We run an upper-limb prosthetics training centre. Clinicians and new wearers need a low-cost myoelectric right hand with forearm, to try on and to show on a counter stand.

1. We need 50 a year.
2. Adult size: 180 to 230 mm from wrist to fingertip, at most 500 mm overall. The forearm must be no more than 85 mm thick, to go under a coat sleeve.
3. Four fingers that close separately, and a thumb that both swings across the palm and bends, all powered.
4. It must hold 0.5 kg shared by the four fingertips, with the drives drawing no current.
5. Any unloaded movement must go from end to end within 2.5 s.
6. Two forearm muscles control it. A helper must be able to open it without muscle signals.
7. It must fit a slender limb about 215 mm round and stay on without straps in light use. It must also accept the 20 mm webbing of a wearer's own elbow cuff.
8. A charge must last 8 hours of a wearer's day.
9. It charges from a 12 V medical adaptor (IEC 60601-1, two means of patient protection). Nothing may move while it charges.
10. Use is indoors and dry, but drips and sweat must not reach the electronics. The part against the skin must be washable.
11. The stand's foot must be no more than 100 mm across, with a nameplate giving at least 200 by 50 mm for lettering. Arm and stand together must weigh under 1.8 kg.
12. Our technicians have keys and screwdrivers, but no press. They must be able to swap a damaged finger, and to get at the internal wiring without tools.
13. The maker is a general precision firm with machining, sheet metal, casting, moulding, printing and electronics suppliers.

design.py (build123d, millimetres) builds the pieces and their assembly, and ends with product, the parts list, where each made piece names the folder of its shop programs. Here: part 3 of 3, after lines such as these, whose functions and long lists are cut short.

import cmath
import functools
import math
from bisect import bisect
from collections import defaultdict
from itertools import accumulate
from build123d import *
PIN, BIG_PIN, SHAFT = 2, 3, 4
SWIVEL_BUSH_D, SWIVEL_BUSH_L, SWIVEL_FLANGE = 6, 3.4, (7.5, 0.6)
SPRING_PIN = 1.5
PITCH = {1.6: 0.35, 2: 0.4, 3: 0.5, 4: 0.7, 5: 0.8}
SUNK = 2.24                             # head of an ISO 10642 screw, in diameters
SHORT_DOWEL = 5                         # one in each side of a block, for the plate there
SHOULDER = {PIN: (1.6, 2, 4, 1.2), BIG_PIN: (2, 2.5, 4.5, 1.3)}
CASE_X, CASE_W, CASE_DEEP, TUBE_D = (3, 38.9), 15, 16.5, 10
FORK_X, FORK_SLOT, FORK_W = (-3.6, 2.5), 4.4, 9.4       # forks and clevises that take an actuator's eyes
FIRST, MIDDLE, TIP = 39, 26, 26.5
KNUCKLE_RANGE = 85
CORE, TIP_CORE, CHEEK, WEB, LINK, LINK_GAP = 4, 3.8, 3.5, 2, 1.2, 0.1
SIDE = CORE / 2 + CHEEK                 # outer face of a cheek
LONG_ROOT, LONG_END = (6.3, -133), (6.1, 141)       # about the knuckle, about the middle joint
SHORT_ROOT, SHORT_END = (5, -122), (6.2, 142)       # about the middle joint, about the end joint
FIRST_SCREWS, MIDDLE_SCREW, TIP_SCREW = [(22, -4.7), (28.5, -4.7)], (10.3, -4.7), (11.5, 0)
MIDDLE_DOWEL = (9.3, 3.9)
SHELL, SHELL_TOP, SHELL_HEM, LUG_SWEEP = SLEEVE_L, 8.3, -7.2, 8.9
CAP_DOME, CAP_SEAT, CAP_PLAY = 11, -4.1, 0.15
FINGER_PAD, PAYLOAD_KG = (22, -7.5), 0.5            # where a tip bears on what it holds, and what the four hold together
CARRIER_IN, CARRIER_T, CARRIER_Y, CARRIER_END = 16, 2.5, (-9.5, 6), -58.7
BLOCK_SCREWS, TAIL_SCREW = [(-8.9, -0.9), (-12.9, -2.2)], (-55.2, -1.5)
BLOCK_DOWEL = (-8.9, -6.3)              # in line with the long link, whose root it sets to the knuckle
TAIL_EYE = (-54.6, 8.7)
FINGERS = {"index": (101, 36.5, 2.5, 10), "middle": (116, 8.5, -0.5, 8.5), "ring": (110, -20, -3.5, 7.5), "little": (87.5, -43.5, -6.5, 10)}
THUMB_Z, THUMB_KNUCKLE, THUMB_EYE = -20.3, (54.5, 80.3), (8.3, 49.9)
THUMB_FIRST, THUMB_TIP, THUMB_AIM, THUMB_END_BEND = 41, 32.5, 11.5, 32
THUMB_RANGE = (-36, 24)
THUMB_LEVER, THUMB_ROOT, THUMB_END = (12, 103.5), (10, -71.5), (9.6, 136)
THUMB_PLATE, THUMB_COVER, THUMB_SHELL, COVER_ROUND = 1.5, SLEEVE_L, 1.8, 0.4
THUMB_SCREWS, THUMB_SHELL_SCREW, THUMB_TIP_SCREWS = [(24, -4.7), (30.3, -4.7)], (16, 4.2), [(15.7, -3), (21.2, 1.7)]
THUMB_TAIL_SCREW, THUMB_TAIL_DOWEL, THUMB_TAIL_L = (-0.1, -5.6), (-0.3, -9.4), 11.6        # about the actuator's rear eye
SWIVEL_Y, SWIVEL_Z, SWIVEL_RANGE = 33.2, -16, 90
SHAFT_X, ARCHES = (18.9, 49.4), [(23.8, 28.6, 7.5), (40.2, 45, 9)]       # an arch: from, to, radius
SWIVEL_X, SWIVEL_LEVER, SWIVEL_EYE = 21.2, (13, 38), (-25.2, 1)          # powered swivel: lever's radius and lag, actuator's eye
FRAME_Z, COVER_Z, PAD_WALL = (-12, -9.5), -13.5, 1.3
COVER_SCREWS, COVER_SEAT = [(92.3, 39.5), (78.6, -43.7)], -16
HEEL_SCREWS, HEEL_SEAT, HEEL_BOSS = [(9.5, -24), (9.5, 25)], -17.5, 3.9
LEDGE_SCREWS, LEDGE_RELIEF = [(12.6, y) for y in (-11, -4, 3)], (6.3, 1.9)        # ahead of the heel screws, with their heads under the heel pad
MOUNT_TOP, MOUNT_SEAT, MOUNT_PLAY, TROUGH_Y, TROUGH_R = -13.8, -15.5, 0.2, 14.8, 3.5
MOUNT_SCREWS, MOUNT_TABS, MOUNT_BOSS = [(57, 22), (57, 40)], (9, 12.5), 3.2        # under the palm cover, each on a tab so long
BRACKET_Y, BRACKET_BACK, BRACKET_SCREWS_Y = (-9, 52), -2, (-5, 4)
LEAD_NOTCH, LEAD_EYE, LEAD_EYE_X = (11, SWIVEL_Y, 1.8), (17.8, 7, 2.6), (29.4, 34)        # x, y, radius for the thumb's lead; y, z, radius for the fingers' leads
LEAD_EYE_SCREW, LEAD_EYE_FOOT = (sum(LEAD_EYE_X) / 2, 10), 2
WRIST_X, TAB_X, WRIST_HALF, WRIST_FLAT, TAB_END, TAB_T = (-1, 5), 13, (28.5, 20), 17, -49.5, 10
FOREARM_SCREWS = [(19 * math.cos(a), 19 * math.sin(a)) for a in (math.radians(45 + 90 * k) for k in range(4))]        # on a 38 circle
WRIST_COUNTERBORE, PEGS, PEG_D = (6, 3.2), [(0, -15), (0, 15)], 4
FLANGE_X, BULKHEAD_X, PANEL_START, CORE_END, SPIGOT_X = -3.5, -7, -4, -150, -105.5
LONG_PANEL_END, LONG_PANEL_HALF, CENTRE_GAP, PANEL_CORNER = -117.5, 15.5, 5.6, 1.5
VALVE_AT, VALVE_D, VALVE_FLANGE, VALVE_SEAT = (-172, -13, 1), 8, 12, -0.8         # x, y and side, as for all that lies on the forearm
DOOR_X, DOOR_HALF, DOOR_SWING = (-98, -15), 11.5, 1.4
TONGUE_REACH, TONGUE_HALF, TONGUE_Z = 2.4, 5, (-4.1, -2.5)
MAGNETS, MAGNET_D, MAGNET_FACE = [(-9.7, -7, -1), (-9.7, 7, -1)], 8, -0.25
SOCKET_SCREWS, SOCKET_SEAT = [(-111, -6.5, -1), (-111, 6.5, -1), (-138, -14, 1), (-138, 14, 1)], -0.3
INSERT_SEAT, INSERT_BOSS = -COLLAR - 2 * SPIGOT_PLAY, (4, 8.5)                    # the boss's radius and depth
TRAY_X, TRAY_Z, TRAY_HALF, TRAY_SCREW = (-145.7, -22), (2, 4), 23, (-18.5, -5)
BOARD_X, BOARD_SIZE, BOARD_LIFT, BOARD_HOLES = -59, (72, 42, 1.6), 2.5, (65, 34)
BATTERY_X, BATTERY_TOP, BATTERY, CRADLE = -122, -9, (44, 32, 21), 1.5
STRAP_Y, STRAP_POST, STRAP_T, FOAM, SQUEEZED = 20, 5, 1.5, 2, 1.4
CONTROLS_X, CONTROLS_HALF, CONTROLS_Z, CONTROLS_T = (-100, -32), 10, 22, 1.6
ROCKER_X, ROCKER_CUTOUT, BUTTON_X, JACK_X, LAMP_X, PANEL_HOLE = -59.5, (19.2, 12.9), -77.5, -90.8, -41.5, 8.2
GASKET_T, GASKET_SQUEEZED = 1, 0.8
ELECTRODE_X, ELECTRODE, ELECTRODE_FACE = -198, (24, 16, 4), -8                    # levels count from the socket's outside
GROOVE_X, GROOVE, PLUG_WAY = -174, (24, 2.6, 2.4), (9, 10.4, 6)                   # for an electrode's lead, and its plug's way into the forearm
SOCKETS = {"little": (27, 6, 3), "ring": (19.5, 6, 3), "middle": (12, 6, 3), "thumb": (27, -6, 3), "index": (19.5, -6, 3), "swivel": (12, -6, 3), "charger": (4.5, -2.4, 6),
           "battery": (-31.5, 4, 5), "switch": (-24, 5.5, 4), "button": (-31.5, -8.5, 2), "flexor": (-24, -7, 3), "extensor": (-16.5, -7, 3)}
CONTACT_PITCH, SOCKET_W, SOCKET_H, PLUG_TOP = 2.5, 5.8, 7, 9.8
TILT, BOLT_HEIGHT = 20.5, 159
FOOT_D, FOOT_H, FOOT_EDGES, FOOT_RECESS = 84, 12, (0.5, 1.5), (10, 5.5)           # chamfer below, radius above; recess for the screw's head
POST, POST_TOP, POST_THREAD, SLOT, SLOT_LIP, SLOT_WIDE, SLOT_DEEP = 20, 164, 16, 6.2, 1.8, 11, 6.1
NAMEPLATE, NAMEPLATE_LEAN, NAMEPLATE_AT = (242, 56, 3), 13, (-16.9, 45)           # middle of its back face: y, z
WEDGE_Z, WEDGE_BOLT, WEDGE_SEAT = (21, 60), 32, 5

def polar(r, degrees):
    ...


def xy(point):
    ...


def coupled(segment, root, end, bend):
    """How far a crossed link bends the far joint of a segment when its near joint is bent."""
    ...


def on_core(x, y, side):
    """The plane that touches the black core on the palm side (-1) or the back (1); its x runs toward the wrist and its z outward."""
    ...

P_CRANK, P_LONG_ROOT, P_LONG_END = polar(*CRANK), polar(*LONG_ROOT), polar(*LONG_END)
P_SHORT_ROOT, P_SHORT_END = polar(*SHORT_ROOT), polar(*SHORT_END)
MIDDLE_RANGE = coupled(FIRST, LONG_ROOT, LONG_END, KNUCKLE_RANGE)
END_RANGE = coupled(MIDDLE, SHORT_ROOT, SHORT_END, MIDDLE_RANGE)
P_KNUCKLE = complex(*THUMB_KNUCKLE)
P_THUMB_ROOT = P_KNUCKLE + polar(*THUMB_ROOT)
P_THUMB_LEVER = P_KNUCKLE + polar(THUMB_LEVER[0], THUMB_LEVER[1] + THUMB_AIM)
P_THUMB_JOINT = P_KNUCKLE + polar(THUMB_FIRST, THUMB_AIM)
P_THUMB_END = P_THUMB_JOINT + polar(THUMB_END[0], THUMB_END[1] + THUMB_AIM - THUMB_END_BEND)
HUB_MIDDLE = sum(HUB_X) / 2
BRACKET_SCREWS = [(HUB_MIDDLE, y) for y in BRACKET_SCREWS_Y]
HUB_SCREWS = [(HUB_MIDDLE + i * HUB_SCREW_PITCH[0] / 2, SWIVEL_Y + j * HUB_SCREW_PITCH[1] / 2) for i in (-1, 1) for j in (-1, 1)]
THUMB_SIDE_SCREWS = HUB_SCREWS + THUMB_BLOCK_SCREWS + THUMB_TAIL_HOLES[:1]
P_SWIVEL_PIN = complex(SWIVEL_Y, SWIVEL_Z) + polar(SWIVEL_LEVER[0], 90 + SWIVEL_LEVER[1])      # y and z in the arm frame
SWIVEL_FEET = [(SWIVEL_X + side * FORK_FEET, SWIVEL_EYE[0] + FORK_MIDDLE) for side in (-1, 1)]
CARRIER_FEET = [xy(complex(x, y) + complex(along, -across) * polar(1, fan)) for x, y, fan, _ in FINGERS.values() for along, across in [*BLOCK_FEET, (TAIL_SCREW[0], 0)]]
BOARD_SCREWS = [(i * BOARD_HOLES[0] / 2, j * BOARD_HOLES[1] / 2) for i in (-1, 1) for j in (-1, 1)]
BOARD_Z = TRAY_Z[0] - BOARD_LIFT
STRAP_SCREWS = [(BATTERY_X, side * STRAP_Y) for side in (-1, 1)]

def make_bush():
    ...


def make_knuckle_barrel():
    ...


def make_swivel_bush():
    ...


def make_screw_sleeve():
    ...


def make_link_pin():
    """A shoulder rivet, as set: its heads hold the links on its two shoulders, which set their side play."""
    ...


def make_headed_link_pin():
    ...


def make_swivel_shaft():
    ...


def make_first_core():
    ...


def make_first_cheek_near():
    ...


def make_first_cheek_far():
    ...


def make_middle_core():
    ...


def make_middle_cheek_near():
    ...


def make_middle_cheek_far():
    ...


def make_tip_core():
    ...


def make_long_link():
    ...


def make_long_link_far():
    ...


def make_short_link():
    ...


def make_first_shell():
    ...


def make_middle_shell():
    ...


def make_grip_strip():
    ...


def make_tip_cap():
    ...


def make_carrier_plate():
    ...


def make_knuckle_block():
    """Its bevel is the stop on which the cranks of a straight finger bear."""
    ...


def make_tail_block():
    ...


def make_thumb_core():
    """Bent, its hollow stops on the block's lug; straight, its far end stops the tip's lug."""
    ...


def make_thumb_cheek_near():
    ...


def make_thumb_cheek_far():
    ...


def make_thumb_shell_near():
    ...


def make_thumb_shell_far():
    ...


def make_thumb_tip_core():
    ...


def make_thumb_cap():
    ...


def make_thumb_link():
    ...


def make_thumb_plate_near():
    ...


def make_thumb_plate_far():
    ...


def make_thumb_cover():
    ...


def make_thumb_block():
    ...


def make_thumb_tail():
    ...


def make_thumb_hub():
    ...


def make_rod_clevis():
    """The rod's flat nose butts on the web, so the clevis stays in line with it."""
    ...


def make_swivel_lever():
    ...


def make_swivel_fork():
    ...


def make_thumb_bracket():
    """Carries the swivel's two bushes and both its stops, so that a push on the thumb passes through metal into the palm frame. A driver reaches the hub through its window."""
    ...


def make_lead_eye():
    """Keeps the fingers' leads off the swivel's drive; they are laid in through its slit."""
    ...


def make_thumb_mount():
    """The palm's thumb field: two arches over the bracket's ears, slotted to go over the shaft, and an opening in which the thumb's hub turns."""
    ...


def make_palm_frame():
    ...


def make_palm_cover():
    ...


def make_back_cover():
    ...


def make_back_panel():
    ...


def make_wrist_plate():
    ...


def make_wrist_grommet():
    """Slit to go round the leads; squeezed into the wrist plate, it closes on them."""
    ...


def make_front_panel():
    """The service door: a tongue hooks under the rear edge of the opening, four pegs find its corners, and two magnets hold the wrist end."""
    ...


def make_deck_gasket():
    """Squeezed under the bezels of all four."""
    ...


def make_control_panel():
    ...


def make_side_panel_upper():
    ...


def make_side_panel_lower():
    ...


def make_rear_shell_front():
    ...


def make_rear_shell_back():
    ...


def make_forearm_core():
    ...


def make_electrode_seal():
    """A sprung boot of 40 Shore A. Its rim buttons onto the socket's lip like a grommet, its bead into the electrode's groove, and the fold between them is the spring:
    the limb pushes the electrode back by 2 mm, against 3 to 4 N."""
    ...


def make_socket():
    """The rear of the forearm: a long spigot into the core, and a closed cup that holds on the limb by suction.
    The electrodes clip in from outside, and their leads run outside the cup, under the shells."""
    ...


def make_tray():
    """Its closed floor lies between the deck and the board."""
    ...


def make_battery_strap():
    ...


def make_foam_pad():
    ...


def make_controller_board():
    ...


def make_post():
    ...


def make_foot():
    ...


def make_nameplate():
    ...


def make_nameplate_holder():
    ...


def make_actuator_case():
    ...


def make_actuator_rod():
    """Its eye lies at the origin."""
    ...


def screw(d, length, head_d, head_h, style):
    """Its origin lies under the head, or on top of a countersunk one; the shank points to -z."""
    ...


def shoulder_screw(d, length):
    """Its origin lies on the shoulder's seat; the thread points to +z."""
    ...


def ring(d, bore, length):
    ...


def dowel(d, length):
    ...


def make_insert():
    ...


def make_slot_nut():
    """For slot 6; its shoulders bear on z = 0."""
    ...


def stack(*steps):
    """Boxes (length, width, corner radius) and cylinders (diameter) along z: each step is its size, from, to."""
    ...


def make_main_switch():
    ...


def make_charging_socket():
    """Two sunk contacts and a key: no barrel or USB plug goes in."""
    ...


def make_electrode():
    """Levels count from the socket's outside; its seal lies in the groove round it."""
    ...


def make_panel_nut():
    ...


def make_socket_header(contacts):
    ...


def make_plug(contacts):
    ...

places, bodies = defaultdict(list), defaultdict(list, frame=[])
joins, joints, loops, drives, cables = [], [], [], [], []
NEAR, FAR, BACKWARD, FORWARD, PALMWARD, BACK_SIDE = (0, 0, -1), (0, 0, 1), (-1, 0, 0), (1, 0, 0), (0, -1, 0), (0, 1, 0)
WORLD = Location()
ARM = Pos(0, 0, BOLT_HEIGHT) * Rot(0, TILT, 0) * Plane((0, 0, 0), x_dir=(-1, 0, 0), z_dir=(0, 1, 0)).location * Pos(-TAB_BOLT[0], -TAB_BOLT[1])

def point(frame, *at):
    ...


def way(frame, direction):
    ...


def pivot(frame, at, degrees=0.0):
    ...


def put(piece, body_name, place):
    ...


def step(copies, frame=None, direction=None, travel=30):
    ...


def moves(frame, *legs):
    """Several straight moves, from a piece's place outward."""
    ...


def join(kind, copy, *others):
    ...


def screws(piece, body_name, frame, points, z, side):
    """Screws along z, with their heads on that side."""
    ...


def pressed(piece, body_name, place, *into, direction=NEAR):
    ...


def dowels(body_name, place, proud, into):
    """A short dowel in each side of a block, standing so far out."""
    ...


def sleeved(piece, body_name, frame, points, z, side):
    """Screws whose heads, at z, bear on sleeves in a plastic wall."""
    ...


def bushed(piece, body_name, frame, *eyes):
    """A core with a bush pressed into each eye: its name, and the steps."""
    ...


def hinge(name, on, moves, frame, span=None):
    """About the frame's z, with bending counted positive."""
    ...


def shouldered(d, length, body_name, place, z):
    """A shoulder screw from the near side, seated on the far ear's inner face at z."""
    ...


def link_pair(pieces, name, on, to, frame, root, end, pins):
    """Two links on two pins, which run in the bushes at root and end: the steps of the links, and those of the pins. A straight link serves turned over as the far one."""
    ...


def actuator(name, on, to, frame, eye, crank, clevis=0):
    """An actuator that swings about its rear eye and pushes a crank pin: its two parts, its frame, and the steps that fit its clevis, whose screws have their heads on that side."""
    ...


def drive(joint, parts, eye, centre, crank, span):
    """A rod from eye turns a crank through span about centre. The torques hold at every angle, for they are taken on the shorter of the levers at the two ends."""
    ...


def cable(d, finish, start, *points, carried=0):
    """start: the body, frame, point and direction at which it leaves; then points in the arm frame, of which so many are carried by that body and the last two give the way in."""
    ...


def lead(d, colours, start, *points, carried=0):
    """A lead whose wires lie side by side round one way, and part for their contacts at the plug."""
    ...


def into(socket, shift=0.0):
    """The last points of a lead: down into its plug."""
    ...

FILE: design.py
def finger(name, x, y, fan, bend):
    """One module: finger, carrier and actuator. Gives its group of steps and its actuator's frame."""
    base = ARM * Plane((x, y, 0), x_dir=(*xy(polar(1, fan)), 0), z_dir=(*xy(polar(1, fan - 90)), 0)).location
    middle_bend = coupled(FIRST, LONG_ROOT, LONG_END, bend)
    end_bend = coupled(MIDDLE, SHORT_ROOT, SHORT_END, middle_bend)
    first = pivot(base, 0, -bend)
    middle = pivot(first, FIRST, -middle_bend)
    tip = pivot(middle, MIDDLE, -end_bend)
    one, two, three = f"{name} first segment", f"{name} middle segment", f"{name} tip"
    hinge(f"{name} knuckle", "frame", one, base, (-bend, KNUCKLE_RANGE - bend))
    hinge(f"{name} middle joint", one, two, middle, (-middle_bend, MIDDLE_RANGE - middle_bend))
    hinge(f"{name} end joint", two, three, tip, (-end_bend, END_RANGE - end_bend))

    first_core, steps = bushed("Finger first core", one, first, FIRST + P_SHORT_ROOT)
    barrel = pressed("Knuckle barrel", one, first, first_core)
    middle_core, middle_steps = bushed("Finger middle core", two, middle, 0, P_LONG_END)
    tip_core, tip_steps = bushed("Finger tip core", three, tip, 0, P_SHORT_END)
    knuckle_block, block_steps = bushed("Knuckle block", "frame", base, P_LONG_ROOT)
    short_links, short_pins = link_pair(["Short link"] * 2, f"{name} short links", one, three, middle, P_SHORT_ROOT * polar(1, middle_bend), MIDDLE + P_SHORT_END * polar(1, -end_bend), ("Headed link pin", "Link pin"))
    long_links, long_pins = link_pair(["Long link", "Long link far"], f"{name} long links", "frame", two, first, P_LONG_ROOT * polar(1, bend), FIRST + P_LONG_END * polar(1, -middle_bend), ("Link pin", "Link pin"))
    cap = put("Fingertip cap", three, tip)
    tip_steps += [step(cap, tip, FORWARD), screws("Pan screw M2x6", three, tip, [TIP_SCREW], CAP_SEAT, -1), step(join("glue", put("Grip strip", three, tip), cap), tip, (1, -0.4, 0))]
    block_steps += [*dowels("frame", base * Pos(*BLOCK_DOWEL), CARRIER_T - 0.5, knuckle_block), long_pins[0]]
    steps += [barrel, {"group": f"{name} tip", "steps": [*tip_steps, short_pins[1], *short_links]}, step(f"@{name} tip", tip, FORWARD), short_pins[0],
              {"group": f"{name} middle", "steps": [*middle_steps, long_pins[1]]}, step(f"@{name} middle", middle, BACK_SIDE), long_links[0],
              {"group": f"{name} block", "steps": block_steps}, step(f"@{name} block", base, FAR), long_links[1]]

    first_cheeks = [join("press", put(f"Finger first cheek {side}", one, first), barrel["put"][0]) for side in ("near", "far")]
    middle_cheeks = [put(f"Finger middle cheek {side}", two, middle) for side in ("near", "far")]
    steps += [step(first_cheeks[0], base, NEAR), step(first_cheeks[1], base, FAR), step(middle_cheeks[0], base, NEAR), step(middle_cheeks[1], base, FAR),
              pressed("Joint pin", two, middle * Pos(*MIDDLE_DOWEL, -5), middle_core, *middle_cheeks),
              pressed("Joint pin", one, middle * Pos(0, 0, -5), *first_cheeks), pressed("Joint pin", two, tip * Pos(0, 0, -5), *middle_cheeks),
              step(put("Finger first shell", one, first), first, BACK_SIDE), *sleeved("Pan screw M2x12", one, first, FIRST_SCREWS, -SIDE - SHELL, -1),
              step(put("Finger middle shell", two, middle), middle, BACK_SIDE), *sleeved("Pan screw M2x12", two, middle, [MIDDLE_SCREW], -SIDE - SHELL, -1)]

    parts, place, _ = actuator(name, "frame", one, base, complex(*TAIL_EYE), P_CRANK * polar(1, -bend))
    drive(f"{name} knuckle", parts, complex(*TAIL_EYE), 0, P_CRANK, (0, KNUCKLE_RANGE))
    tail = put("Tail block", "frame", base * Pos(*TAIL_EYE))
    plates = [put("Carrier plate", "frame", base * Pos(0, 0, z)) for z in (-CARRIER_IN / 2 - CARRIER_T, CARRIER_IN / 2)]
    steps += [step(parts, place, BACKWARD), shouldered(BIG_PIN, 10, one, pivot(first, P_CRANK), SIDE - WEB),
              step(tail, base, BACKWARD), shouldered(BIG_PIN, 7, "frame", base * Pos(*TAIL_EYE), FORK_SLOT / 2)]
    for side, plate in zip((-1, 1), plates):
        steps += [step(plate, base, (0, 0, side)), *(screws("Pan screw M2x6", "frame", base, [at], side * (CARRIER_IN / 2 + CARRIER_T), side) for at in (*BLOCK_SCREWS, TAIL_SCREW))]
    steps.append(pressed("Dowel 3x24", "frame", base * Pos(0, 0, -12), *plates))
    return {"group": f"{name} finger", "steps": steps}, place

def thumb():
    """The thumb on its bracket, with the swivel shaft and lever. Gives its group of steps and its actuator's frame."""
    plane, base, one, two = ARM * Pos(0, 0, THUMB_Z), "thumb base", "thumb first segment", "thumb tip"
    first, tip = pivot(plane, P_KNUCKLE, THUMB_AIM), pivot(plane, P_THUMB_JOINT, THUMB_AIM - THUMB_END_BEND)
    along = lambda x: ARM * Plane((x, SWIVEL_Y, SWIVEL_Z), x_dir=(0, 1, 0), z_dir=(1, 0, 0)).location
    root, end = (THUMB_ROOT[0], THUMB_ROOT[1] - THUMB_AIM), (THUMB_END[0], THUMB_END[1] - THUMB_END_BEND)
    hinge("thumb swivel", "frame", base, along(HUB_MIDDLE), (0, SWIVEL_RANGE))
    hinge("thumb knuckle", base, one, first, THUMB_RANGE)
    hinge("thumb end joint", one, two, tip, [coupled(THUMB_FIRST, root, end, bend) for bend in THUMB_RANGE])

    core = put("Thumb core", one, first)
    barrel = pressed("Knuckle barrel", one, first, core)
    _, tip_steps = bushed("Thumb tip core", two, tip, 0, polar(*THUMB_END))
    _, block_steps = bushed("Thumb block", base, plane, P_THUMB_ROOT)
    links, pins = link_pair(["Thumb link"] * 2, "thumb links", base, two, plane, P_THUMB_ROOT, P_THUMB_END, ("Headed link pin", "Headed link pin"))
    cheeks = [put(f"Thumb cheek {side}", one, first) for side in ("near", "far")]
    tip_steps += [step(put("Thumb cap", two, tip), tip, FORWARD), screws("Pan screw M2x6", two, tip, THUMB_TIP_SCREWS, CAP_SEAT, -1)]
    steps = [step(core), barrel, *links, {"group": "thumb tip", "steps": tip_steps}, step("@thumb tip", tip, FORWARD), pins[1],
             {"group": "thumb block", "steps": block_steps}, step("@thumb block", plane, PALMWARD), pins[0],
             step(cheeks[0], plane, NEAR), step(cheeks[1], plane, FAR), screws("Pan screw M2x10", one, first, THUMB_SCREWS, -SIDE, -1), shouldered(PIN, 10, one, tip, SIDE - WEB)]
    for side, word in ((-1, "near"), (1, "far")):
        steps += [step(put(f"Thumb shell {word}", one, first), plane, (0, 0, side)), screws("Pan screw M2x6", one, first, [THUMB_SHELL_SCREW], side * (SIDE + THUMB_SHELL), side)]

    parts, place, clevis = actuator("thumb", base, one, plane, complex(*THUMB_EYE), P_THUMB_LEVER, clevis=-1)
    drive("thumb knuckle", parts, complex(*THUMB_EYE), P_KNUCKLE, P_THUMB_LEVER, THUMB_RANGE)
    tail, hub = put("Thumb tail", base, place), put("Thumb hub", base, plane)
    plates = [put(f"Thumb plate {word}", base, plane * Pos(0, 0, z)) for word, z in (("near", -CARRIER_IN / 2 - THUMB_PLATE), ("far", CARRIER_IN / 2))]
    outside = CARRIER_IN / 2 + THUMB_PLATE + THUMB_COVER
    side_screws = lambda points, side: sleeved("Pan screw M2x6", base, plane, points, side * outside, side)
    steps += [{"group": "thumb drive", "steps": [step(parts), *clevis[:2], step(tail, place, BACKWARD), shouldered(BIG_PIN, 7, base, place, FORK_SLOT / 2),
                                                 *dowels(base, place * Pos(*THUMB_TAIL_DOWEL), THUMB_PLATE - 0.1, tail)]},
              step("@thumb drive", place, (-1, 1, 0), 40), clevis[2], step(plates[1], plane, FAR), step(plates[0], plane, NEAR), shouldered(BIG_PIN, 18, base, first, CARRIER_IN / 2)]
    for side, z in ((-1, -outside), (1, outside - THUMB_COVER)):
        steps += [step(put("Thumb cover", base, plane * Pos(0, 0, z)), plane, (0, 0, side)), *side_screws(THUMB_SIDE_SCREWS[len(HUB_SCREWS):], side)]

    bracket = put("Thumb bracket", "frame", ARM)
    lever_place = along(SWIVEL_X) * Rot(0, 0, 90 + SWIVEL_LEVER[1])
    lever, shaft = put("Swivel lever", base, lever_place), put("Swivel shaft", base, along(SHAFT_X[0]))
    seats = [along(ARCHES[0][1] - SWIVEL_BUSH_L / 2) * Rot(180, 0, 0), along(ARCHES[1][0] + SWIVEL_BUSH_L / 2)]
    bushes = [step(join("press", put("Swivel bush", "frame", at), bracket)) | moves(ARM, (inward, 0, 0), (0, 0, -25)) for at, inward in zip(seats, (7, -7))]
    return {"group": "thumb", "steps": [
        step(bracket), *bushes, step(hub, ARM, NEAR), step(lever, ARM, FAR), step(shaft, ARM, FORWARD, 50),
        pressed("Spring pin 1.5x12", base, along(HUB_MIDDLE) * Rot(0, -90, 0) * Pos(0, 0, -6), hub, shaft),
        pressed("Spring pin 1.5x8", base, lever_place * Rot(-90, 0, 0) * Pos(0, 0, -4), lever, shaft),
        {"group": "thumb digit", "steps": steps}, step("@thumb digit", ARM, BACK_SIDE, 40), *side_screws(HUB_SCREWS, -1), *side_screws(HUB_SCREWS, 1)]}, place


def hand():
    steps, leads = [step(put("Palm frame", "frame", ARM))], {}
    for k, (name, sizes) in enumerate(FINGERS.items()):
        group, leads[name] = finger(name, *sizes)
        steps += [group, step(f"@{name} finger", ARM, FAR, 50), screws("Countersunk screw M2x6", "frame", ARM, CARRIER_FEET[3 * k:3 * k + 3], FRAME_Z[0], -1)]
    group, leads["thumb"] = thumb()
    steps += [group, step("@thumb", ARM, BACK_SIDE, 70), screws("Button screw M3x10", "frame", ARM, BRACKET_SCREWS, FRAME_Z[0], -1),
              step(put("Thumb mount", "frame", ARM), ARM, NEAR, 50), screws("Countersunk screw M2x6", "frame", ARM, MOUNT_SCREWS, MOUNT_SEAT, -1),
              step(put("Lead eye", "frame", ARM), ARM, FAR), screws("Pan screw M2x6", "frame", ARM, [LEAD_EYE_SCREW], BRACKET_BACK + LEAD_EYE_FOOT, 1)]

    across = ARM * Plane((SWIVEL_X, 0, 0), x_dir=(0, 1, 0), z_dir=(-1, 0, 0)).location        # its y is the arm's -Z
    parts, leads["swivel"], clevis = actuator("swivel", "frame", "thumb base", across, complex(*SWIVEL_EYE).conjugate(), P_SWIVEL_PIN.conjugate(), clevis=1)
    drive("thumb swivel", parts, complex(*SWIVEL_EYE), complex(SWIVEL_Y, SWIVEL_Z), P_SWIVEL_PIN, (0, SWIVEL_RANGE))
    eye = across * Pos(SWIVEL_EYE[0], -SWIVEL_EYE[1]) * Rot(180, 0, 0)
    swivel_fork = put("Swivel fork", "frame", eye)
    steps += [{"group": "swivel drive", "steps": [step(parts), *clevis[:2], step(swivel_fork, eye, BACKWARD), shouldered(BIG_PIN, 7, "frame", eye, FORK_SLOT / 2)]},
              step("@swivel drive", ARM, FAR, 50), screws("Countersunk screw M2x6", "frame", ARM, SWIVEL_FEET, FRAME_Z[0], -1), clevis[2]]
    return {"group": "hand", "steps": steps}, leads


def on_arm(x, y, side, level=0.0):
    return ARM * on_core(x, y, side).offset(level).location


def forearm_steps():
    core, front = put("Forearm core", "frame", ARM), ARM * Plane.YZ.location
    inserts = [join("press", put("Insert M3x4", "frame", front * Pos(y, z, WRIST_X[0])), core) for y, z in FOREARM_SCREWS]
    magnets = [step(join("glue", put("Magnet 8x3", "frame", on_arm(*at, MAGNET_FACE - 3)), core), on_arm(*at), FAR) for at in MAGNETS]
    deck = ARM * Pos(0, 0, CONTROLS_Z)
    rocker, *round_ones = (put(piece, "frame", deck * Pos(x, 0, GASKET_SQUEEZED)) for piece, x in (("Main switch", ROCKER_X), ("Release button", BUTTON_X), ("Charging socket", JACK_X), ("Battery lamp", LAMP_X)))
    join("snap", rocker, core)
    nuts = [put("Panel nut", "frame", deck * Pos(x, 0, -CONTROLS_T - 2)) for x in (BUTTON_X, JACK_X, LAMP_X)]
    return [step(core), step(inserts, ARM, FORWARD), *magnets, step(put("Deck gasket", "frame", ARM), ARM, FAR), step(round_ones, ARM, FAR), step(nuts, ARM, NEAR, 60), step(rocker, ARM, FAR),
            step(put("Wrist plate", "frame", ARM), ARM, FORWARD), screws("Cap screw M3x6", "frame", front, FOREARM_SCREWS, WRIST_X[1] - WRIST_COUNTERBORE[1], 1)]


def electronics_steps():
    on_tray = ARM * Pos(BOARD_X, 0, BOARD_Z) * Rot(180, 0, 0)
    tray, board = put("Tray", "frame", ARM), put("Controller board", "frame", on_tray)
    seats = {name: on_tray * Pos(x, y, BOARD_SIZE[2]) for name, (x, y, _) in SOCKETS.items()}
    headers = {name: join("solder", put(f"Header {n}", "frame", seats[name]), board) for name, (*_, n) in SOCKETS.items()}
    plugs = [join("press", put(f"Plug {n}", "frame", seats[name]), headers[name]) for name, (*_, n) in SOCKETS.items()]
    strap = put("Battery strap", "frame", ARM)
    pads = [join("glue", put("Foam pad", "frame", ARM * Pos(BATTERY_X, y, BATTERY_TOP - SQUEEZED)), strap) for y in (-8, 8)]
    tray_steps = [step(tray), {"group": "board", "steps": [step(board), step(headers.values(), ARM, NEAR)]}, step("@board", ARM, NEAR),
                  screws("Tapping screw 2.2x6.5", "frame", on_tray, BOARD_SCREWS, BOARD_SIZE[2], 1),
                  step(put("Battery", "frame", ARM * Pos(BATTERY_X, 0, BATTERY_TOP)), ARM, NEAR),
                  {"group": "strap", "steps": [step(strap), step(pads, ARM, FAR)]}, step("@strap", ARM, NEAR),
                  screws("Tapping screw 2.2x6.5", "frame", ARM, STRAP_SCREWS, TRAY_Z[0] - STRAP_POST - STRAP_T, -1)]

    socket = put("Socket", "frame", ARM)
    socket_steps = [step(socket), *(pressed("Insert M3x4", "frame", on_arm(*at, INSERT_SEAT), socket, direction=FAR) for at in SOCKET_SCREWS)]
    for side in (-1, 1):
        wall = on_arm(ELECTRODE_X, 0, side)
        seal = join("snap", put("Electrode seal", "frame", wall), socket)
        socket_steps += [step(seal, wall, FAR), step(join("snap", put("Electrode", "frame", wall), seal), wall, FAR)]
    socket_steps += [step(join("snap", put(f"Rear shell {word}", "frame", ARM), socket), ARM, side, 50) for word, side in (("front", NEAR), ("back", FAR))]
    socket_steps.append(step(join("glue", put("Socket valve", "frame", on_arm(*VALVE_AT, VALVE_SEAT)), socket), on_arm(*VALVE_AT), FAR))
    return [{"group": "tray", "steps": tray_steps}, step("@tray", ARM, BACKWARD, 150), screws("Tapping screw 2.2x6.5", "frame", ARM, [TRAY_SCREW], TRAY_Z[0], -1),
            {"group": "socket", "steps": socket_steps}, step("@socket", ARM, BACKWARD, 60),
            *(screws("Countersunk screw M3x8", "frame", on_arm(*at), [(0, 0)], SOCKET_SEAT, 1) for at in SOCKET_SCREWS), step(plugs, ARM, NEAR)]


def cover_steps():
    back_cover, door = put("Back cover", "frame", ARM), put("Front panel", "frame", ARM)
    magnets = [join("glue", put("Magnet 8x1", "frame", on_arm(*at, MAGNET_FACE)), door) for at in MAGNETS]
    joins.extend([magnet, f"Magnet 8x3-{k + 1}", "magnet"] for k, magnet in enumerate(magnets))
    nose = on_core(LONG_PANEL_END, 0, -1)
    unhook = {"turn": {"at": point(ARM, *nose.origin), "axis": way(ARM, BACK_SIDE), "angle": DOOR_SWING}} | moves(ARM, tuple(nose.x_dir * (TONGUE_REACH + 0.2)), (0, 0, -30))
    return [step(join("snap", back_cover, "Palm frame-1"), ARM, FAR, 50), step(join("glue", put("Back panel", "frame", ARM), back_cover), ARM, FAR),
            step(put("Palm cover", "frame", ARM), ARM, NEAR, 50), screws("Pan screw M2x6", "frame", ARM, COVER_SCREWS, COVER_SEAT, -1), screws("Heel screw M4x16", "frame", ARM, HEEL_SCREWS, HEEL_SEAT, -1),
            *(step(join("glue", put(f"Side panel {word}", "frame", ARM), "Forearm core-1"), ARM, side, 50) for word, side in (("upper", BACK_SIDE), ("lower", PALMWARD))),
            step(join("glue", put("Control panel", "frame", ARM), "Forearm core-1"), ARM, FAR),
            {"group": "door", "steps": [step(door), *(step(magnet, on_arm(*at), NEAR) for magnet, at in zip(magnets, MAGNETS))]}, step("@door") | unhook]


def stand_steps():
    """The stand, and the steps that bolt the arm to it."""
    facing = lambda z: Pos(0, -POST / 2, z) * Rot(90, 0, 0)
    nuts = [put("Slot nut", "frame", facing(z) * Pos(0, 0, -SLOT_LIP)) for z in (WEDGE_BOLT, BOLT_HEIGHT)]
    holder = put("Nameplate holder", "frame", WORLD)
    plate = join("glue", put("Nameplate", "frame", Pos(0, *NAMEPLATE_AT) * Rot(90 - NAMEPLATE_LEAN, 0, 0)), holder)
    stand = [step(put("Foot", "frame", WORLD)), step(put("Post", "frame", Pos(0, 0, FOOT_H)), WORLD, FAR), screws("Cap screw M5x20", "frame", WORLD, [(0, 0)], FOOT_RECESS[1], -1),
             step(nuts[0], WORLD, FAR, 150), step(holder, WORLD, PALMWARD), screws("Cap screw M4x10", "frame", facing(WEDGE_BOLT), [(0, 0)], WEDGE_SEAT, 1),
             step(plate, WORLD, PALMWARD), step(nuts[1], WORLD, FAR)]
    bolt = facing(BOLT_HEIGHT)
    return stand, [step("@arm", WORLD, (0, -1, 0), 80), step(put("Washer M4", "frame", bolt * Pos(0, 0, TAB_T)), bolt, FAR), screws("Cap screw M4x16", "frame", bolt, [(0, 0)], TAB_T + 0.8, 1)]


def wiring(leads):
    eye = lambda i, j: [(x, LEAD_EYE[0] + i, LEAD_EYE[1] + j) for x in (LEAD_EYE_X[1] + 1, LEAD_EYE_X[0] - 1)]
    notch = [(LEAD_NOTCH[0], LEAD_NOTCH[1], z) for z in (MOUNT_TOP, FRAME_Z[1] + 2)]
    hand_runs = {"index": ((8, -3.2, 6.2), BACK_SIDE, (48.5, 27.8, 11), (41, 21.5, 9), *eye(1, 1)), "middle": ((8, -3.2, -6.2), BACK_SIDE, (63.5, 17, 11.5), (50, 17, 9), (41, 18.3, 6.5), *eye(1, -1)),
                 "ring": ((8, -3.2, -6.2), BACK_SIDE, (58, -10, 11), (46, -6.5, 11.5), (41.5, 3, 10.5), (39.5, 13, 8.8), *eye(-1, 1)),
                 "little": ((8, -3.2, -6.2), BACK_SIDE, (39, -27, 11), (35.5, -18, 11), (36, 0, 7), (38.5, 12.5, 5.8), *eye(-1, -1)),
                 # The thumb's lead bows to the swivel's axis, where it only twists, and enters the palm behind the lever.
                 "thumb": ((CASE_X[0], -13.8, 0), BACKWARD, (14.4, 36.2, -20.3), *notch, (11, 31.5, -2), (11, 26, 1), (11, 20, 0.4), (8.5, 16.6, 1.6)),
                 "swivel": ((CASE_X[1], -14.5, 5), FORWARD, (15, 20.5, 9.8), (12.5, 22.3, 6), (9.5, 19.5, 2.8))}
    lanes = {"thumb": (16.2, 2.2, -10), "little": (16.2, 4.2, -12), "ring": (16.2, 6.2, -14), "swivel": (18.2, 2.2, -12), "middle": (18.2, 4.2, -14), "index": (18, 6.1, -16)}
    for name, (at, direction, *run) in hand_runs.items():
        (y, z, x), (end, past) = lanes[name], into(name)
        climb = [(x, y - 3, z - 6), (x - 8, (y + end[1]) / 2 - 3, -13)] + [(-30, end[1] / 2, -17)] * (end[0] < -42)
        lead(0.8, ("white", "red", "black"), (f"{name} actuator", leads[name], at, direction), *run, (WRIST_X[1], y, z), (BULKHEAD_X + 2, y, z), *climb, (end[0] + 5.5, end[1], end[2] - 5.5), end, past,
             carried=name == "thumb")

    # No lead passes through the tray, so it slides out once the plugs are off.
    arch, tags, bend = -17.5, CONTROLS_Z + GASKET_SQUEEZED - 14, TRAY_X[1] + 6
    for k, colour in enumerate(("red", "red", "yellow", "black", "black")):
        end, past = into("battery", (k - 2) * CONTACT_PITCH)
        cable(1.1, f"{colour} rubber", ("frame", ARM, (BATTERY_X + 20, end[1], BATTERY_TOP), NEAR), (-96, end[1], arch + 1), end, past)
    for side, y in ((-1, -16), (1, -13.3)):
        x, (end, past) = ROCKER_X + 3.5 * side, into("switch", side * CONTACT_PITCH)
        lead(1.1, ("red", "red"), ("frame", ARM, (x, -2.4, tags), PALMWARD), (x + 6, y + 3.5, tags), (-39, y, 7.5), (-25, y, 7), (bend, y, -2), (-25, y + 0.4, -11.4), (-45, y + 0.8, -12.8),
             (-64, (y + end[1]) / 2 - 1, -15), (-76.5, end[1] - 0.5, arch), end, past)
    lead(1.1, ("white", "black"), ("frame", ARM, (BUTTON_X, 0.3, tags), BACK_SIDE), (-72, 6.5, tags), (-50, 6.5, 7.5), (-25, 5, 7), (bend, 5, -1), (-22, 7.5, -5.8), (-30, 13.2, -5.8), (-45, 13.2, -6),
         (-58, 13, -8), (-66, 6, -12.5), (-73, 1, -14.8), (-80, 2, -17), (-86, 6.3, arch), *into("button"))
    lead(1.1, ("red", "black"), ("frame", ARM, (JACK_X + 2.3, 2.3, tags + 2), (0.707, 0.707, 0)), (-80, 9.5, 8.5), (-50, 10.5, 7.5), (-25, 10, 7), (bend - 1, 9, -1), (-25, 12.5, -9), (-40, 14, -11),
         (-49.5, 10.5, arch + 1), *into("charger", 2 * CONTACT_PITCH))
    lead(0.7, ("green", "black", "red", "white"), ("frame", ARM, (LAMP_X + 3.2, 0, tags + 2), FORWARD), (-25, 1.2, 7.5), (bend, 1.5, -2), (-25, 0, -11.4), (-43, 0, -13.4), (-50.5, 0, arch + 1),
         *into("charger", -CONTACT_PITCH))
    inner_runs = {"flexor": (-1, (-158, 0, -22.5), (-151, 2, -16.5), (-122, 6, -13.6), (-111, 6.5, -12), (-100, 7.3, -15.5), (-89, 8, -19)),
                  "extensor": (1, (-159.5, 2, 33), (-157, 13, 26.5), (-157, 25, 13.5), (-157, 28, -1), (-156.5, 22, -12), (-150, 13.5, -14.5), (-122, 12, -13.5), (-105, 13, -12.5), (-90, 12.8, -16), (-81, 9, arch))}
    for name, (side, *run) in inner_runs.items():
        groove = [tuple(on_core(GROOVE_X, 0, side).from_local_coords((x, 0, -GROOVE[2] / 2 - 0.2))) for x in (-8, PLUG_WAY[0])]
        lead(0.7, ("black", "red", "grey"), ("frame", on_arm(ELECTRODE_X, 0, side), (ELECTRODE[0] / 2 - 3, 0, ELECTRODE_FACE + ELECTRODE[2]), (0.707, 0, 0.707)), *groove, *run, *into(name))


def lay_out():
    arm = forearm_steps()
    hand_group, leads = hand()
    arm += [hand_group, step("@hand", ARM, FORWARD, 60), screws("Button screw M3x10", "frame", ARM, LEDGE_SCREWS, FRAME_Z[0], -1),
            step(join("press", put("Wrist grommet", "frame", ARM * Plane.YZ.offset(WRIST_X[0]).location), "Wrist plate-1")) | moves(ARM, (7, 0, 0), (0, 0, 30)), *electronics_steps(), *cover_steps()]
    stand, bolting = stand_steps()
    wiring(leads)
    return [*stand, {"group": "arm", "steps": arm}, *bolting]


def made(name, material, finish):
    return {"folder": name.lower().replace(" ", "_"), "material": material, "finish": finish} | ({"set": True} if name == "Link pin" else {})


ALLOY, SHEET, LINK_STEEL, BRONZE, WHITE, BLACK = "aluminium 7075-T6", "aluminium 5052-H32", "stainless steel 304", "phosphor bronze", "#f1f0ec plastic", "#161616 plastic"
GREY, DARK = "#85847f aluminium", "#2e2e30 aluminium"
MADE = {
    "Finger first core": (make_first_core, ALLOY, GREY), "Finger first cheek near": (make_first_cheek_near, ALLOY, GREY), "Finger first cheek far": (make_first_cheek_far, ALLOY, GREY),
    "Finger middle core": (make_middle_core, ALLOY, GREY), "Finger middle cheek near": (make_middle_cheek_near, ALLOY, GREY), "Finger middle cheek far": (make_middle_cheek_far, ALLOY, GREY),
    "Finger tip core": (make_tip_core, ALLOY, GREY), "Long link": (make_long_link, LINK_STEEL, "stainless steel"), "Short link": (make_short_link, LINK_STEEL, "stainless steel"),
    "Finger first shell": (make_first_shell, "PA12", WHITE), "Finger middle shell": (make_middle_shell, "PA12", WHITE), "Fingertip cap": (make_tip_cap, "PA12", WHITE),
    "Grip strip": (make_grip_strip, "rubber NBR", "black rubber"),
    "Bush": (make_bush, BRONZE, "bronze"), "Knuckle barrel": (make_knuckle_barrel, BRONZE, "nickel"), "Swivel bush": (make_swivel_bush, BRONZE, "bronze"),
    "Screw sleeve": (make_screw_sleeve, BRONZE, "bronze"), "Wrist grommet": (make_wrist_grommet, "rubber NBR", "black rubber"),
    "Link pin": (make_link_pin, LINK_STEEL, "stainless steel"), "Headed link pin": (make_headed_link_pin, "stainless steel 303", "stainless steel"),
    "Swivel shaft": (make_swivel_shaft, "stainless steel 303", "stainless steel"),
    "Carrier plate": (make_carrier_plate, SHEET, "aluminium"), "Knuckle block": (make_knuckle_block, ALLOY, DARK), "Tail block": (make_tail_block, ALLOY, DARK),
    "Thumb core": (make_thumb_core, ALLOY, DARK), "Thumb cheek near": (make_thumb_cheek_near, ALLOY, GREY), "Thumb cheek far": (make_thumb_cheek_far, ALLOY, GREY),
    "Thumb tip core": (make_thumb_tip_core, ALLOY, GREY), "Thumb link": (make_thumb_link, LINK_STEEL, "stainless steel"),
    "Thumb plate near": (make_thumb_plate_near, ALLOY, DARK), "Thumb plate far": (make_thumb_plate_far, ALLOY, DARK),
    "Thumb block": (make_thumb_block, ALLOY, DARK), "Thumb tail": (make_thumb_tail, ALLOY, DARK), "Thumb hub": (make_thumb_hub, ALLOY, GREY), "Rod clevis": (make_rod_clevis, ALLOY, DARK),
    "Thumb shell near": (make_thumb_shell_near, "PA12", WHITE), "Thumb shell far": (make_thumb_shell_far, "PA12", WHITE), "Thumb cap": (make_thumb_cap, "PA12", WHITE),
    "Thumb cover": (make_thumb_cover, "PA12", WHITE), "Thumb mount": (make_thumb_mount, "PA12", WHITE),
    "Swivel lever": (make_swivel_lever, ALLOY, DARK), "Swivel fork": (make_swivel_fork, ALLOY, DARK),
    "Palm frame": (make_palm_frame, ALLOY, "aluminium"), "Palm cover": (make_palm_cover, "PA12", WHITE), "Back cover": (make_back_cover, "PA12", BLACK), "Back panel": (make_back_panel, "PA12", WHITE),
    "Wrist plate": (make_wrist_plate, "aluminium 6061-T6", DARK), "Forearm core": (make_forearm_core, "PA12", BLACK), "Socket": (make_socket, "PA12", BLACK),
    "Front panel": (make_front_panel, "PETG", WHITE), "Control panel": (make_control_panel, "PETG", WHITE),
    "Side panel upper": (make_side_panel_upper, "PETG", WHITE), "Side panel lower": (make_side_panel_lower, "PETG", WHITE), "Electrode seal": (make_electrode_seal, "silicone", "black rubber"),
    "Rear shell front": (make_rear_shell_front, "PA12", WHITE), "Rear shell back": (make_rear_shell_back, "PA12", WHITE),
    "Tray": (make_tray, "PA12", BLACK), "Battery strap": (make_battery_strap, "PA12", BLACK), "Foam pad": (make_foam_pad, "foam", "dark grey foam"),
    "Controller board": (make_controller_board, "FR4", "green plastic"),
    "Post": (make_post, "aluminium 6063-T6", "aluminium"), "Foot": (make_foot, "mild steel S235", "black paint"), "Nameplate": (make_nameplate, SHEET, GREY),
    "Nameplate holder": (make_nameplate_holder, "PA12", BLACK), "Long link far": (make_long_link_far, LINK_STEEL, "stainless steel"),
    "Thumb bracket": (make_thumb_bracket, ALLOY, "aluminium"), "Lead eye": (make_lead_eye, "PA12", BLACK), "Deck gasket": (make_deck_gasket, "rubber EPDM", "black rubber")}


def thread(male, d, pitch, start, end):
    return {"threads": [{"male": male, "d": d, "pitch": pitch, "from": [0, 0, start], "to": [0, 0, end]}]}


ACTUATOR = {"bought": "miniature linear actuator PQ12-100-6-R: 6 V 0.55 A, gearbox 100:1, lead screw, 20 mm stroke, 50 N, holds 35 N unpowered, servo amplifier with potentiometer", "finish": "black plastic", "material": "PA6-GF30"}
SHOULDER_SCREW = {"material": "stainless steel 420", "finish": "blackened steel"}
NYLON_PLUG = {"finish": "white plastic", "material": "PA6", "grams": 0.3}
BOUGHT = {
    "Actuator case": (make_actuator_case, ACTUATOR | {"grams": 13}), "Actuator rod": (make_actuator_rod, ACTUATOR | {"grams": 2}),
    **{f"Pan screw M2x{n}": (functools.partial(screw, 2, n, 4, 1.6, "pan"), {"bought": f"ISO7045 M2x{n}", "finish": "stainless steel"}) for n in (6, 10, 12)},
    **{f"Countersunk screw M{d}x{n}": (functools.partial(screw, d, n, SUNK * d, (SUNK - 1) * d / 2, "sunk"), {"bought": f"ISO10642 M{d}x{n}"}) for d, n in ((2, 6), (3, 8))},
    **{f"Cap screw M{d}x{n}": (functools.partial(screw, d, n, 1.5 * d + 1, d, "cap"), {"bought": f"ISO4762 M{d}x{n}", "finish": "stainless steel"}) for d, n in ((3, 6), (4, 10), (4, 16), (5, 20))},
    **{f"Shoulder screw {d}x{n}": (functools.partial(shoulder_screw, d, n), SHOULDER_SCREW | {"bought": f"hardened and ground socket shoulder screw {d} x {n}, thread M{SHOULDER[d][0]}"}
                                   | thread(True, SHOULDER[d][0], PITCH[SHOULDER[d][0]], 0, SHOULDER[d][1])) for d, n in ((2, 10), (3, 7), (3, 10), (3, 18))},
    "Button screw M3x10": (functools.partial(screw, 3, 10, 5.7, 1.65, "button"), {"bought": "ISO7380 M3x10"}),
    "Heel screw M4x16": (functools.partial(screw, 4, 16, 7.6, 2.2, "button"), {"bought": "ISO7380 M4x16", "finish": "blackened steel"}),
    "Tapping screw 2.2x6.5": (functools.partial(screw, 2.2, 6.5, 4.2, 1.8, "pan"), {"bought": "TAPPING 2.2x6.5"}),
    "Joint pin": (functools.partial(dowel, PIN, 10), {"bought": "hardened and ground dowel pin ISO 8734 2 x 10 m6", "material": "stainless steel 420", "finish": "stainless steel", "grams": 0.25}),
    **{f"Dowel {d}x{n}": (functools.partial(dowel, d, n), {"bought": f"ISO2338 {d}x{n}"}) for d, n in ((2, SHORT_DOWEL), (3, 24))},
    **{f"Spring pin 1.5x{n}": (functools.partial(dowel, SPRING_PIN, n), {"bought": f"slotted spring pin ISO 8752 1.5 x {n}", "material": "spring steel", "finish": "blackened steel", "grams": 0.1}) for n in (8, 12)},
    **{f"Magnet 8x{n}": (functools.partial(ring, MAGNET_D, 0, n), {"bought": f"MAGNET 8x{n}"}) for n in (1, 3)},
    "Washer M4": (functools.partial(ring, 9, 4.3, 0.8), {"bought": "ISO7089 M4"}), "Insert M3x4": (make_insert, {"bought": "INSERT M3x4"}),
    "Slot nut": (make_slot_nut, {"bought": "T-slot nut M4 for slot 6", "material": "mild steel S235", "finish": "zinc steel", "grams": 2.5} | thread(False, 4, 0.7, 1, -3.6)),
    "Main switch": (make_main_switch, {"bought": "sealed rocker switch IP65, 6 A, snap-in 19.2 x 12.9", "material": "PA6", "finish": "black plastic", "grams": 4}),
    "Release button": (functools.partial(stack, ((5, 0.6, 0.1), -16, -12), (6.5, -12, -8), (8, -8, 0), (10, 0, 1.5), (6, 1.5, 3.5)),
                       {"bought": "sealed momentary push button switch IP67, 8 mm, 1 A, normally open", "material": "brass C360", "finish": "nickel", "grams": 3} | thread(True, 8, 1, 0, -8)),
    "Charging socket": (make_charging_socket, {"bought": "keyed 2-pole medical connector socket, 8 mm, 2 A, IP67 unmated, touch-proof", "material": "PA6", "finish": "black plastic", "grams": 2} | thread(True, 8, 1, 0, -8)),
    "Battery lamp": (functools.partial(stack, (6.5, -13, -8), (8, -8, 0), (10, 0, 1.5), (5, 1.5, 2.5)),
                     {"bought": "sealed panel indicator LED IP67, 8 mm, red and green, 20 mA, four leads", "material": "brass C360", "finish": "nickel", "grams": 3} | thread(True, 8, 1, 0, -8)),
    "Panel nut": (make_panel_nut, {"bought": "panel nut M8 x 1, 10 across flats", "material": "brass C360", "finish": "nickel", "grams": 0.6} | thread(False, 8, 1, 0, 2)),
    "Battery": (functools.partial(stack, ((*BATTERY[:2], 1), 0, BATTERY[2])), {"bought": "lithium polymer battery pack 7.4 V 1.2 Ah 10 A with protection circuit and thermistor", "finish": "blue plastic", "material": "PVC", "grams": 62}),
    "Electrode": (make_electrode, {"bought": "active EMG electrode sensor for suction sockets, 5 V, 20 to 450 Hz, rectified output", "finish": "grey plastic", "material": "ABS", "grams": 4}),
    "Socket valve": (functools.partial(stack, (VALVE_D, -2.2, 0), (VALVE_FLANGE, 0, 1.6), (6, 1.6, 2.8)),
                     {"bought": "one-way air expulsion valve for prosthetic sockets, 8 mm, with release button", "finish": "grey plastic", "material": "PC", "grams": 0.6}),
    **{f"Header {n}": (functools.partial(make_socket_header, n), NYLON_PLUG | {"bought": f"board connector JST B{n}B-XH-A, 3 A a contact"}) for n in (2, 3, 4, 5, 6)},

    **{f"Plug {n}": (functools.partial(make_plug, n), NYLON_PLUG | {"bought": f"keyed plug JST XHP-{n} with crimp contacts"}) for n in (2, 3, 4, 5, 6)}}


def copies(piece):
    shape = (MADE | BOUGHT)[piece][0]()
    return [place * shape for place in places[piece]]


def pose(**bends):
    return {f"{name} knuckle": bend - FINGERS[name][3] for name, bend in bends.items()}


if __name__ == "__main__":
    order = lay_out()
    assembly = Compound(children=[
        *copies("Finger first core"),  # Finger first core
        *copies("Finger first cheek near"),  # Finger first cheek near
        *copies("Finger first cheek far"),  # Finger first cheek far
        *copies("Finger middle core"),  # Finger middle core
        *copies("Finger middle cheek near"),  # Finger middle cheek near
        *copies("Finger middle cheek far"),  # Finger middle cheek far
        *copies("Finger tip core"),  # Finger tip core
        *copies("Long link"),  # Long link
        *copies("Long link far"),  # Long link far
        *copies("Short link"),  # Short link
        *copies("Finger first shell"),  # Finger first shell
        *copies("Finger middle shell"),  # Finger middle shell
        *copies("Fingertip cap"),  # Fingertip cap
        *copies("Grip strip"),  # Grip strip
        *copies("Bush"),  # Bush
        *copies("Knuckle barrel"),  # Knuckle barrel
        *copies("Swivel bush"),  # Swivel bush
        *copies("Screw sleeve"),  # Screw sleeve
        *copies("Link pin"),  # Link pin
        *copies("Headed link pin"),  # Headed link pin
        *copies("Swivel shaft"),  # Swivel shaft
        *copies("Carrier plate"),  # Carrier plate
        *copies("Knuckle block"),  # Knuckle block
        *copies("Tail block"),  # Tail block
        *copies("Thumb core"),  # Thumb core
        *copies("Thumb cheek near"),  # Thumb cheek near
        *copies("Thumb cheek far"),  # Thumb cheek far
        *copies("Thumb tip core"),  # Thumb tip core
        *copies("Thumb link"),  # Thumb link
        *copies("Thumb plate near"),  # Thumb plate near
        *copies("Thumb plate far"),  # Thumb plate far
        *copies("Thumb block"),  # Thumb block
        *copies("Thumb tail"),  # Thumb tail
        *copies("Thumb hub"),  # Thumb hub
        *copies("Rod clevis"),  # Rod clevis
        *copies("Thumb shell near"),  # Thumb shell near
        *copies("Thumb shell far"),  # Thumb shell far
        *copies("Thumb cap"),  # Thumb cap
        *copies("Thumb cover"),  # Thumb cover
        *copies("Thumb bracket"),  # Thumb bracket
        *copies("Thumb mount"),  # Thumb mount
        *copies("Lead eye"),  # Lead eye
        *copies("Swivel lever"),  # Swivel lever
        *copies("Swivel fork"),  # Swivel fork
        *copies("Palm frame"),  # Palm frame
        *copies("Palm cover"),  # Palm cover
        *copies("Back cover"),  # Back cover
        *copies("Back panel"),  # Back panel
        *copies("Wrist plate"),  # Wrist plate
        *copies("Wrist grommet"),  # Wrist grommet
        *copies("Forearm core"),  # Forearm core
        *copies("Socket"),  # Socket
        *copies("Front panel"),  # Front panel
        *copies("Control panel"),  # Control panel
        *copies("Side panel upper"),  # Side panel upper
        *copies("Side panel lower"),  # Side panel lower
        *copies("Rear shell front"),  # Rear shell front
        *copies("Rear shell back"),  # Rear shell back
        *copies("Tray"),  # Tray
        *copies("Battery strap"),  # Battery strap
        *copies("Foam pad"),  # Foam pad
        *copies("Electrode seal"),  # Electrode seal
        *copies("Deck gasket"),  # Deck gasket
        *copies("Controller board"),  # Controller board
        *copies("Post"),  # Post
        *copies("Foot"),  # Foot
        *copies("Nameplate"),  # Nameplate
        *copies("Nameplate holder"),  # Nameplate holder
        *copies("Actuator case"),  # Actuator case
        *copies("Actuator rod"),  # Actuator rod
        *copies("Pan screw M2x6"),  # Pan screw M2x6
        *copies("Pan screw M2x10"),  # Pan screw M2x10
        *copies("Pan screw M2x12"),  # Pan screw M2x12
        *copies("Countersunk screw M2x6"),  # Countersunk screw M2x6
        *copies("Countersunk screw M3x8"),  # Countersunk screw M3x8
        *copies("Button screw M3x10"),  # Button screw M3x10
        *copies("Cap screw M3x6"),  # Cap screw M3x6
        *copies("Cap screw M4x10"),  # Cap screw M4x10
        *copies("Cap screw M4x16"),  # Cap screw M4x16
        *copies("Cap screw M5x20"),  # Cap screw M5x20
        *copies("Heel screw M4x16"),  # Heel screw M4x16
        *copies("Tapping screw 2.2x6.5"),  # Tapping screw 2.2x6.5
        *copies("Shoulder screw 2x10"),  # Shoulder screw 2x10
        *copies("Shoulder screw 3x7"),  # Shoulder screw 3x7
        *copies("Shoulder screw 3x10"),  # Shoulder screw 3x10
        *copies("Shoulder screw 3x18"),  # Shoulder screw 3x18
        *copies("Joint pin"),  # Joint pin
        *copies("Dowel 2x5"),  # Dowel 2x5
        *copies("Dowel 3x24"),  # Dowel 3x24
        *copies("Spring pin 1.5x8"),  # Spring pin 1.5x8
        *copies("Spring pin 1.5x12"),  # Spring pin 1.5x12
        *copies("Magnet 8x1"),  # Magnet 8x1
        *copies("Magnet 8x3"),  # Magnet 8x3
        *copies("Washer M4"),  # Washer M4
        *copies("Insert M3x4"),  # Insert M3x4
        *copies("Slot nut"),  # Slot nut
        *copies("Main switch"),  # Main switch
        *copies("Release button"),  # Release button
        *copies("Charging socket"),  # Charging socket
        *copies("Battery lamp"),  # Battery lamp
        *copies("Panel nut"),  # Panel nut
        *copies("Battery"),  # Battery
        *copies("Electrode"),  # Electrode
        *copies("Socket valve"),  # Socket valve
        *copies("Header 2"),  # Header 2
        *copies("Header 3"),  # Header 3
        *copies("Header 4"),  # Header 4
        *copies("Header 5"),  # Header 5
        *copies("Header 6"),  # Header 6
        *copies("Plug 2"),  # Plug 2
        *copies("Plug 3"),  # Plug 3
        *copies("Plug 4"),  # Plug 4
        *copies("Plug 5"),  # Plug 5
        *copies("Plug 6"),  # Plug 6
    ])

    product = {
        "name": "Myoelectric robot hand with forearm, on its display stand",
        "yearly": 50,
        "pieces": {name: made(name, material, finish) for name, (_, material, finish) in MADE.items()} | {name: words for name, (_, words) in BOUGHT.items()},
        # A clevis counts as part of its rod, though it can tilt a few degrees on its pin before the rod's nose bears
        "bodies": bodies,
        # All M2 machine screws and the shoulder screws are set with low-strength thread lock, which no join names
        "joins": joins,
        # The driven ranges are the controller's. Each has a stop 2 to 4 degrees beyond either end, inside its actuator's stroke; a full fist closes on the palm.
        # A rod's range is its whole stroke, and links and actuator cases swing only as far as their loops let them
        "joints": joints, "loops": loops,
        "drives": drives,
        # The payload hangs on the four fingertips, a quarter on each.
        "tools": [{"on": f"Fingertip cap-{k + 1}", "at": point(tip, *FINGER_PAD, 0), "payload_kg": PAYLOAD_KG / len(FINGERS)} for k, tip in enumerate(places["Fingertip cap"])],
        # Rails: 7.4 V from the pack, 3.5 A at most, through the 5 A fuse and the main switch, which cuts all drives; 6 V 5 A from the step-down converter, which the controller can switch off;
        #   5 V 0.1 A from the linear regulator, for the controller and the electrodes.
        # Index, middle, ring, little, thumb and swivel actuators: 6 V, 0.55 A stalled; each has its own driver and potentiometer, a resettable fuse and a shunt on the board,
        #   and a three-wire lead (pulse, 6 V, return), shortened and crimped to a keyed plug. When a digit's current reaches the grip that is asked, its pulses stop:
        #   the lead screw then holds 35 N on the rod with no current, which is 1.9 N on a straight finger's tip and 2.8 N in a pinch.
        # Flexor and extensor electrodes: a three-wire lead each (ground, 5 V, signal) to an analogue input.
        # Pack: two wires a pole and one from its thermistor, which the charger reads, to the 5-way header. Main switch: two wires a tag to the 4-way header.
        # Release button, which opens the hand: two wires to a 2-way header. With the power off, 2 to 4 N on a fingertip drives its actuator back.
        # Charging socket: two wires to the 6-way header, then through a fuse and a blocking diode to the charger on the board, 8.4 V 0.25 A. Only the keyed plug of the arm's own
        #   medical 12 V adaptor fits it (IEC 60601-1, two means of patient protection), and that adaptor is the wearer's barrier to the mains, for the electrodes' ground stays connected.
        #   While it is plugged in, the drives and the electrodes' 5 V are switched off.
        # Battery lamp: four wires to the 6-way header. Red, from the charger, is lit until the pack is full, with the main switch on or off. Green, from the controller, blinks the charge
        #   at switch-on, and flashes below 7.0 V or if a pack on charge doesn't rise. Below 6.7 V the hand only opens, on the reserve above the converter's cut-off at 6.2 V.
        "cables": cables,
        # Barrels are reamed again once they are pressed in, the links with headed pins are pressed onto a shim, and the link pins are peened before the cheeks go on.
        # The leads, which have no steps, go through the wrist with the hand
        "order": order,
        "show": [{"move": pose(index=0, middle=0, ring=0, little=0) | {"thumb knuckle": THUMB_RANGE[0]}, "seconds": 0.8},
                 {"move": pose(index=80, middle=80, ring=80, little=80), "seconds": 1.3},
                 {"move": pose(index=0, middle=0), "seconds": 1.3},
                 {"move": {"thumb swivel": 80}, "seconds": 1.7},
                 {"move": pose(index=41, middle=38) | {"thumb knuckle": 0}, "seconds": 0.8},
                 {"move": pose(**{name: sizes[3] for name, sizes in FINGERS.items()}) | {"thumb swivel": 0}, "seconds": 1.7}],
        # The power is the mean over a day's use; six stalled actuators take 22 W.
        "spec": {"grams": 1490, "volts": 7.4, "watts": 1, "run_hours": 8}}
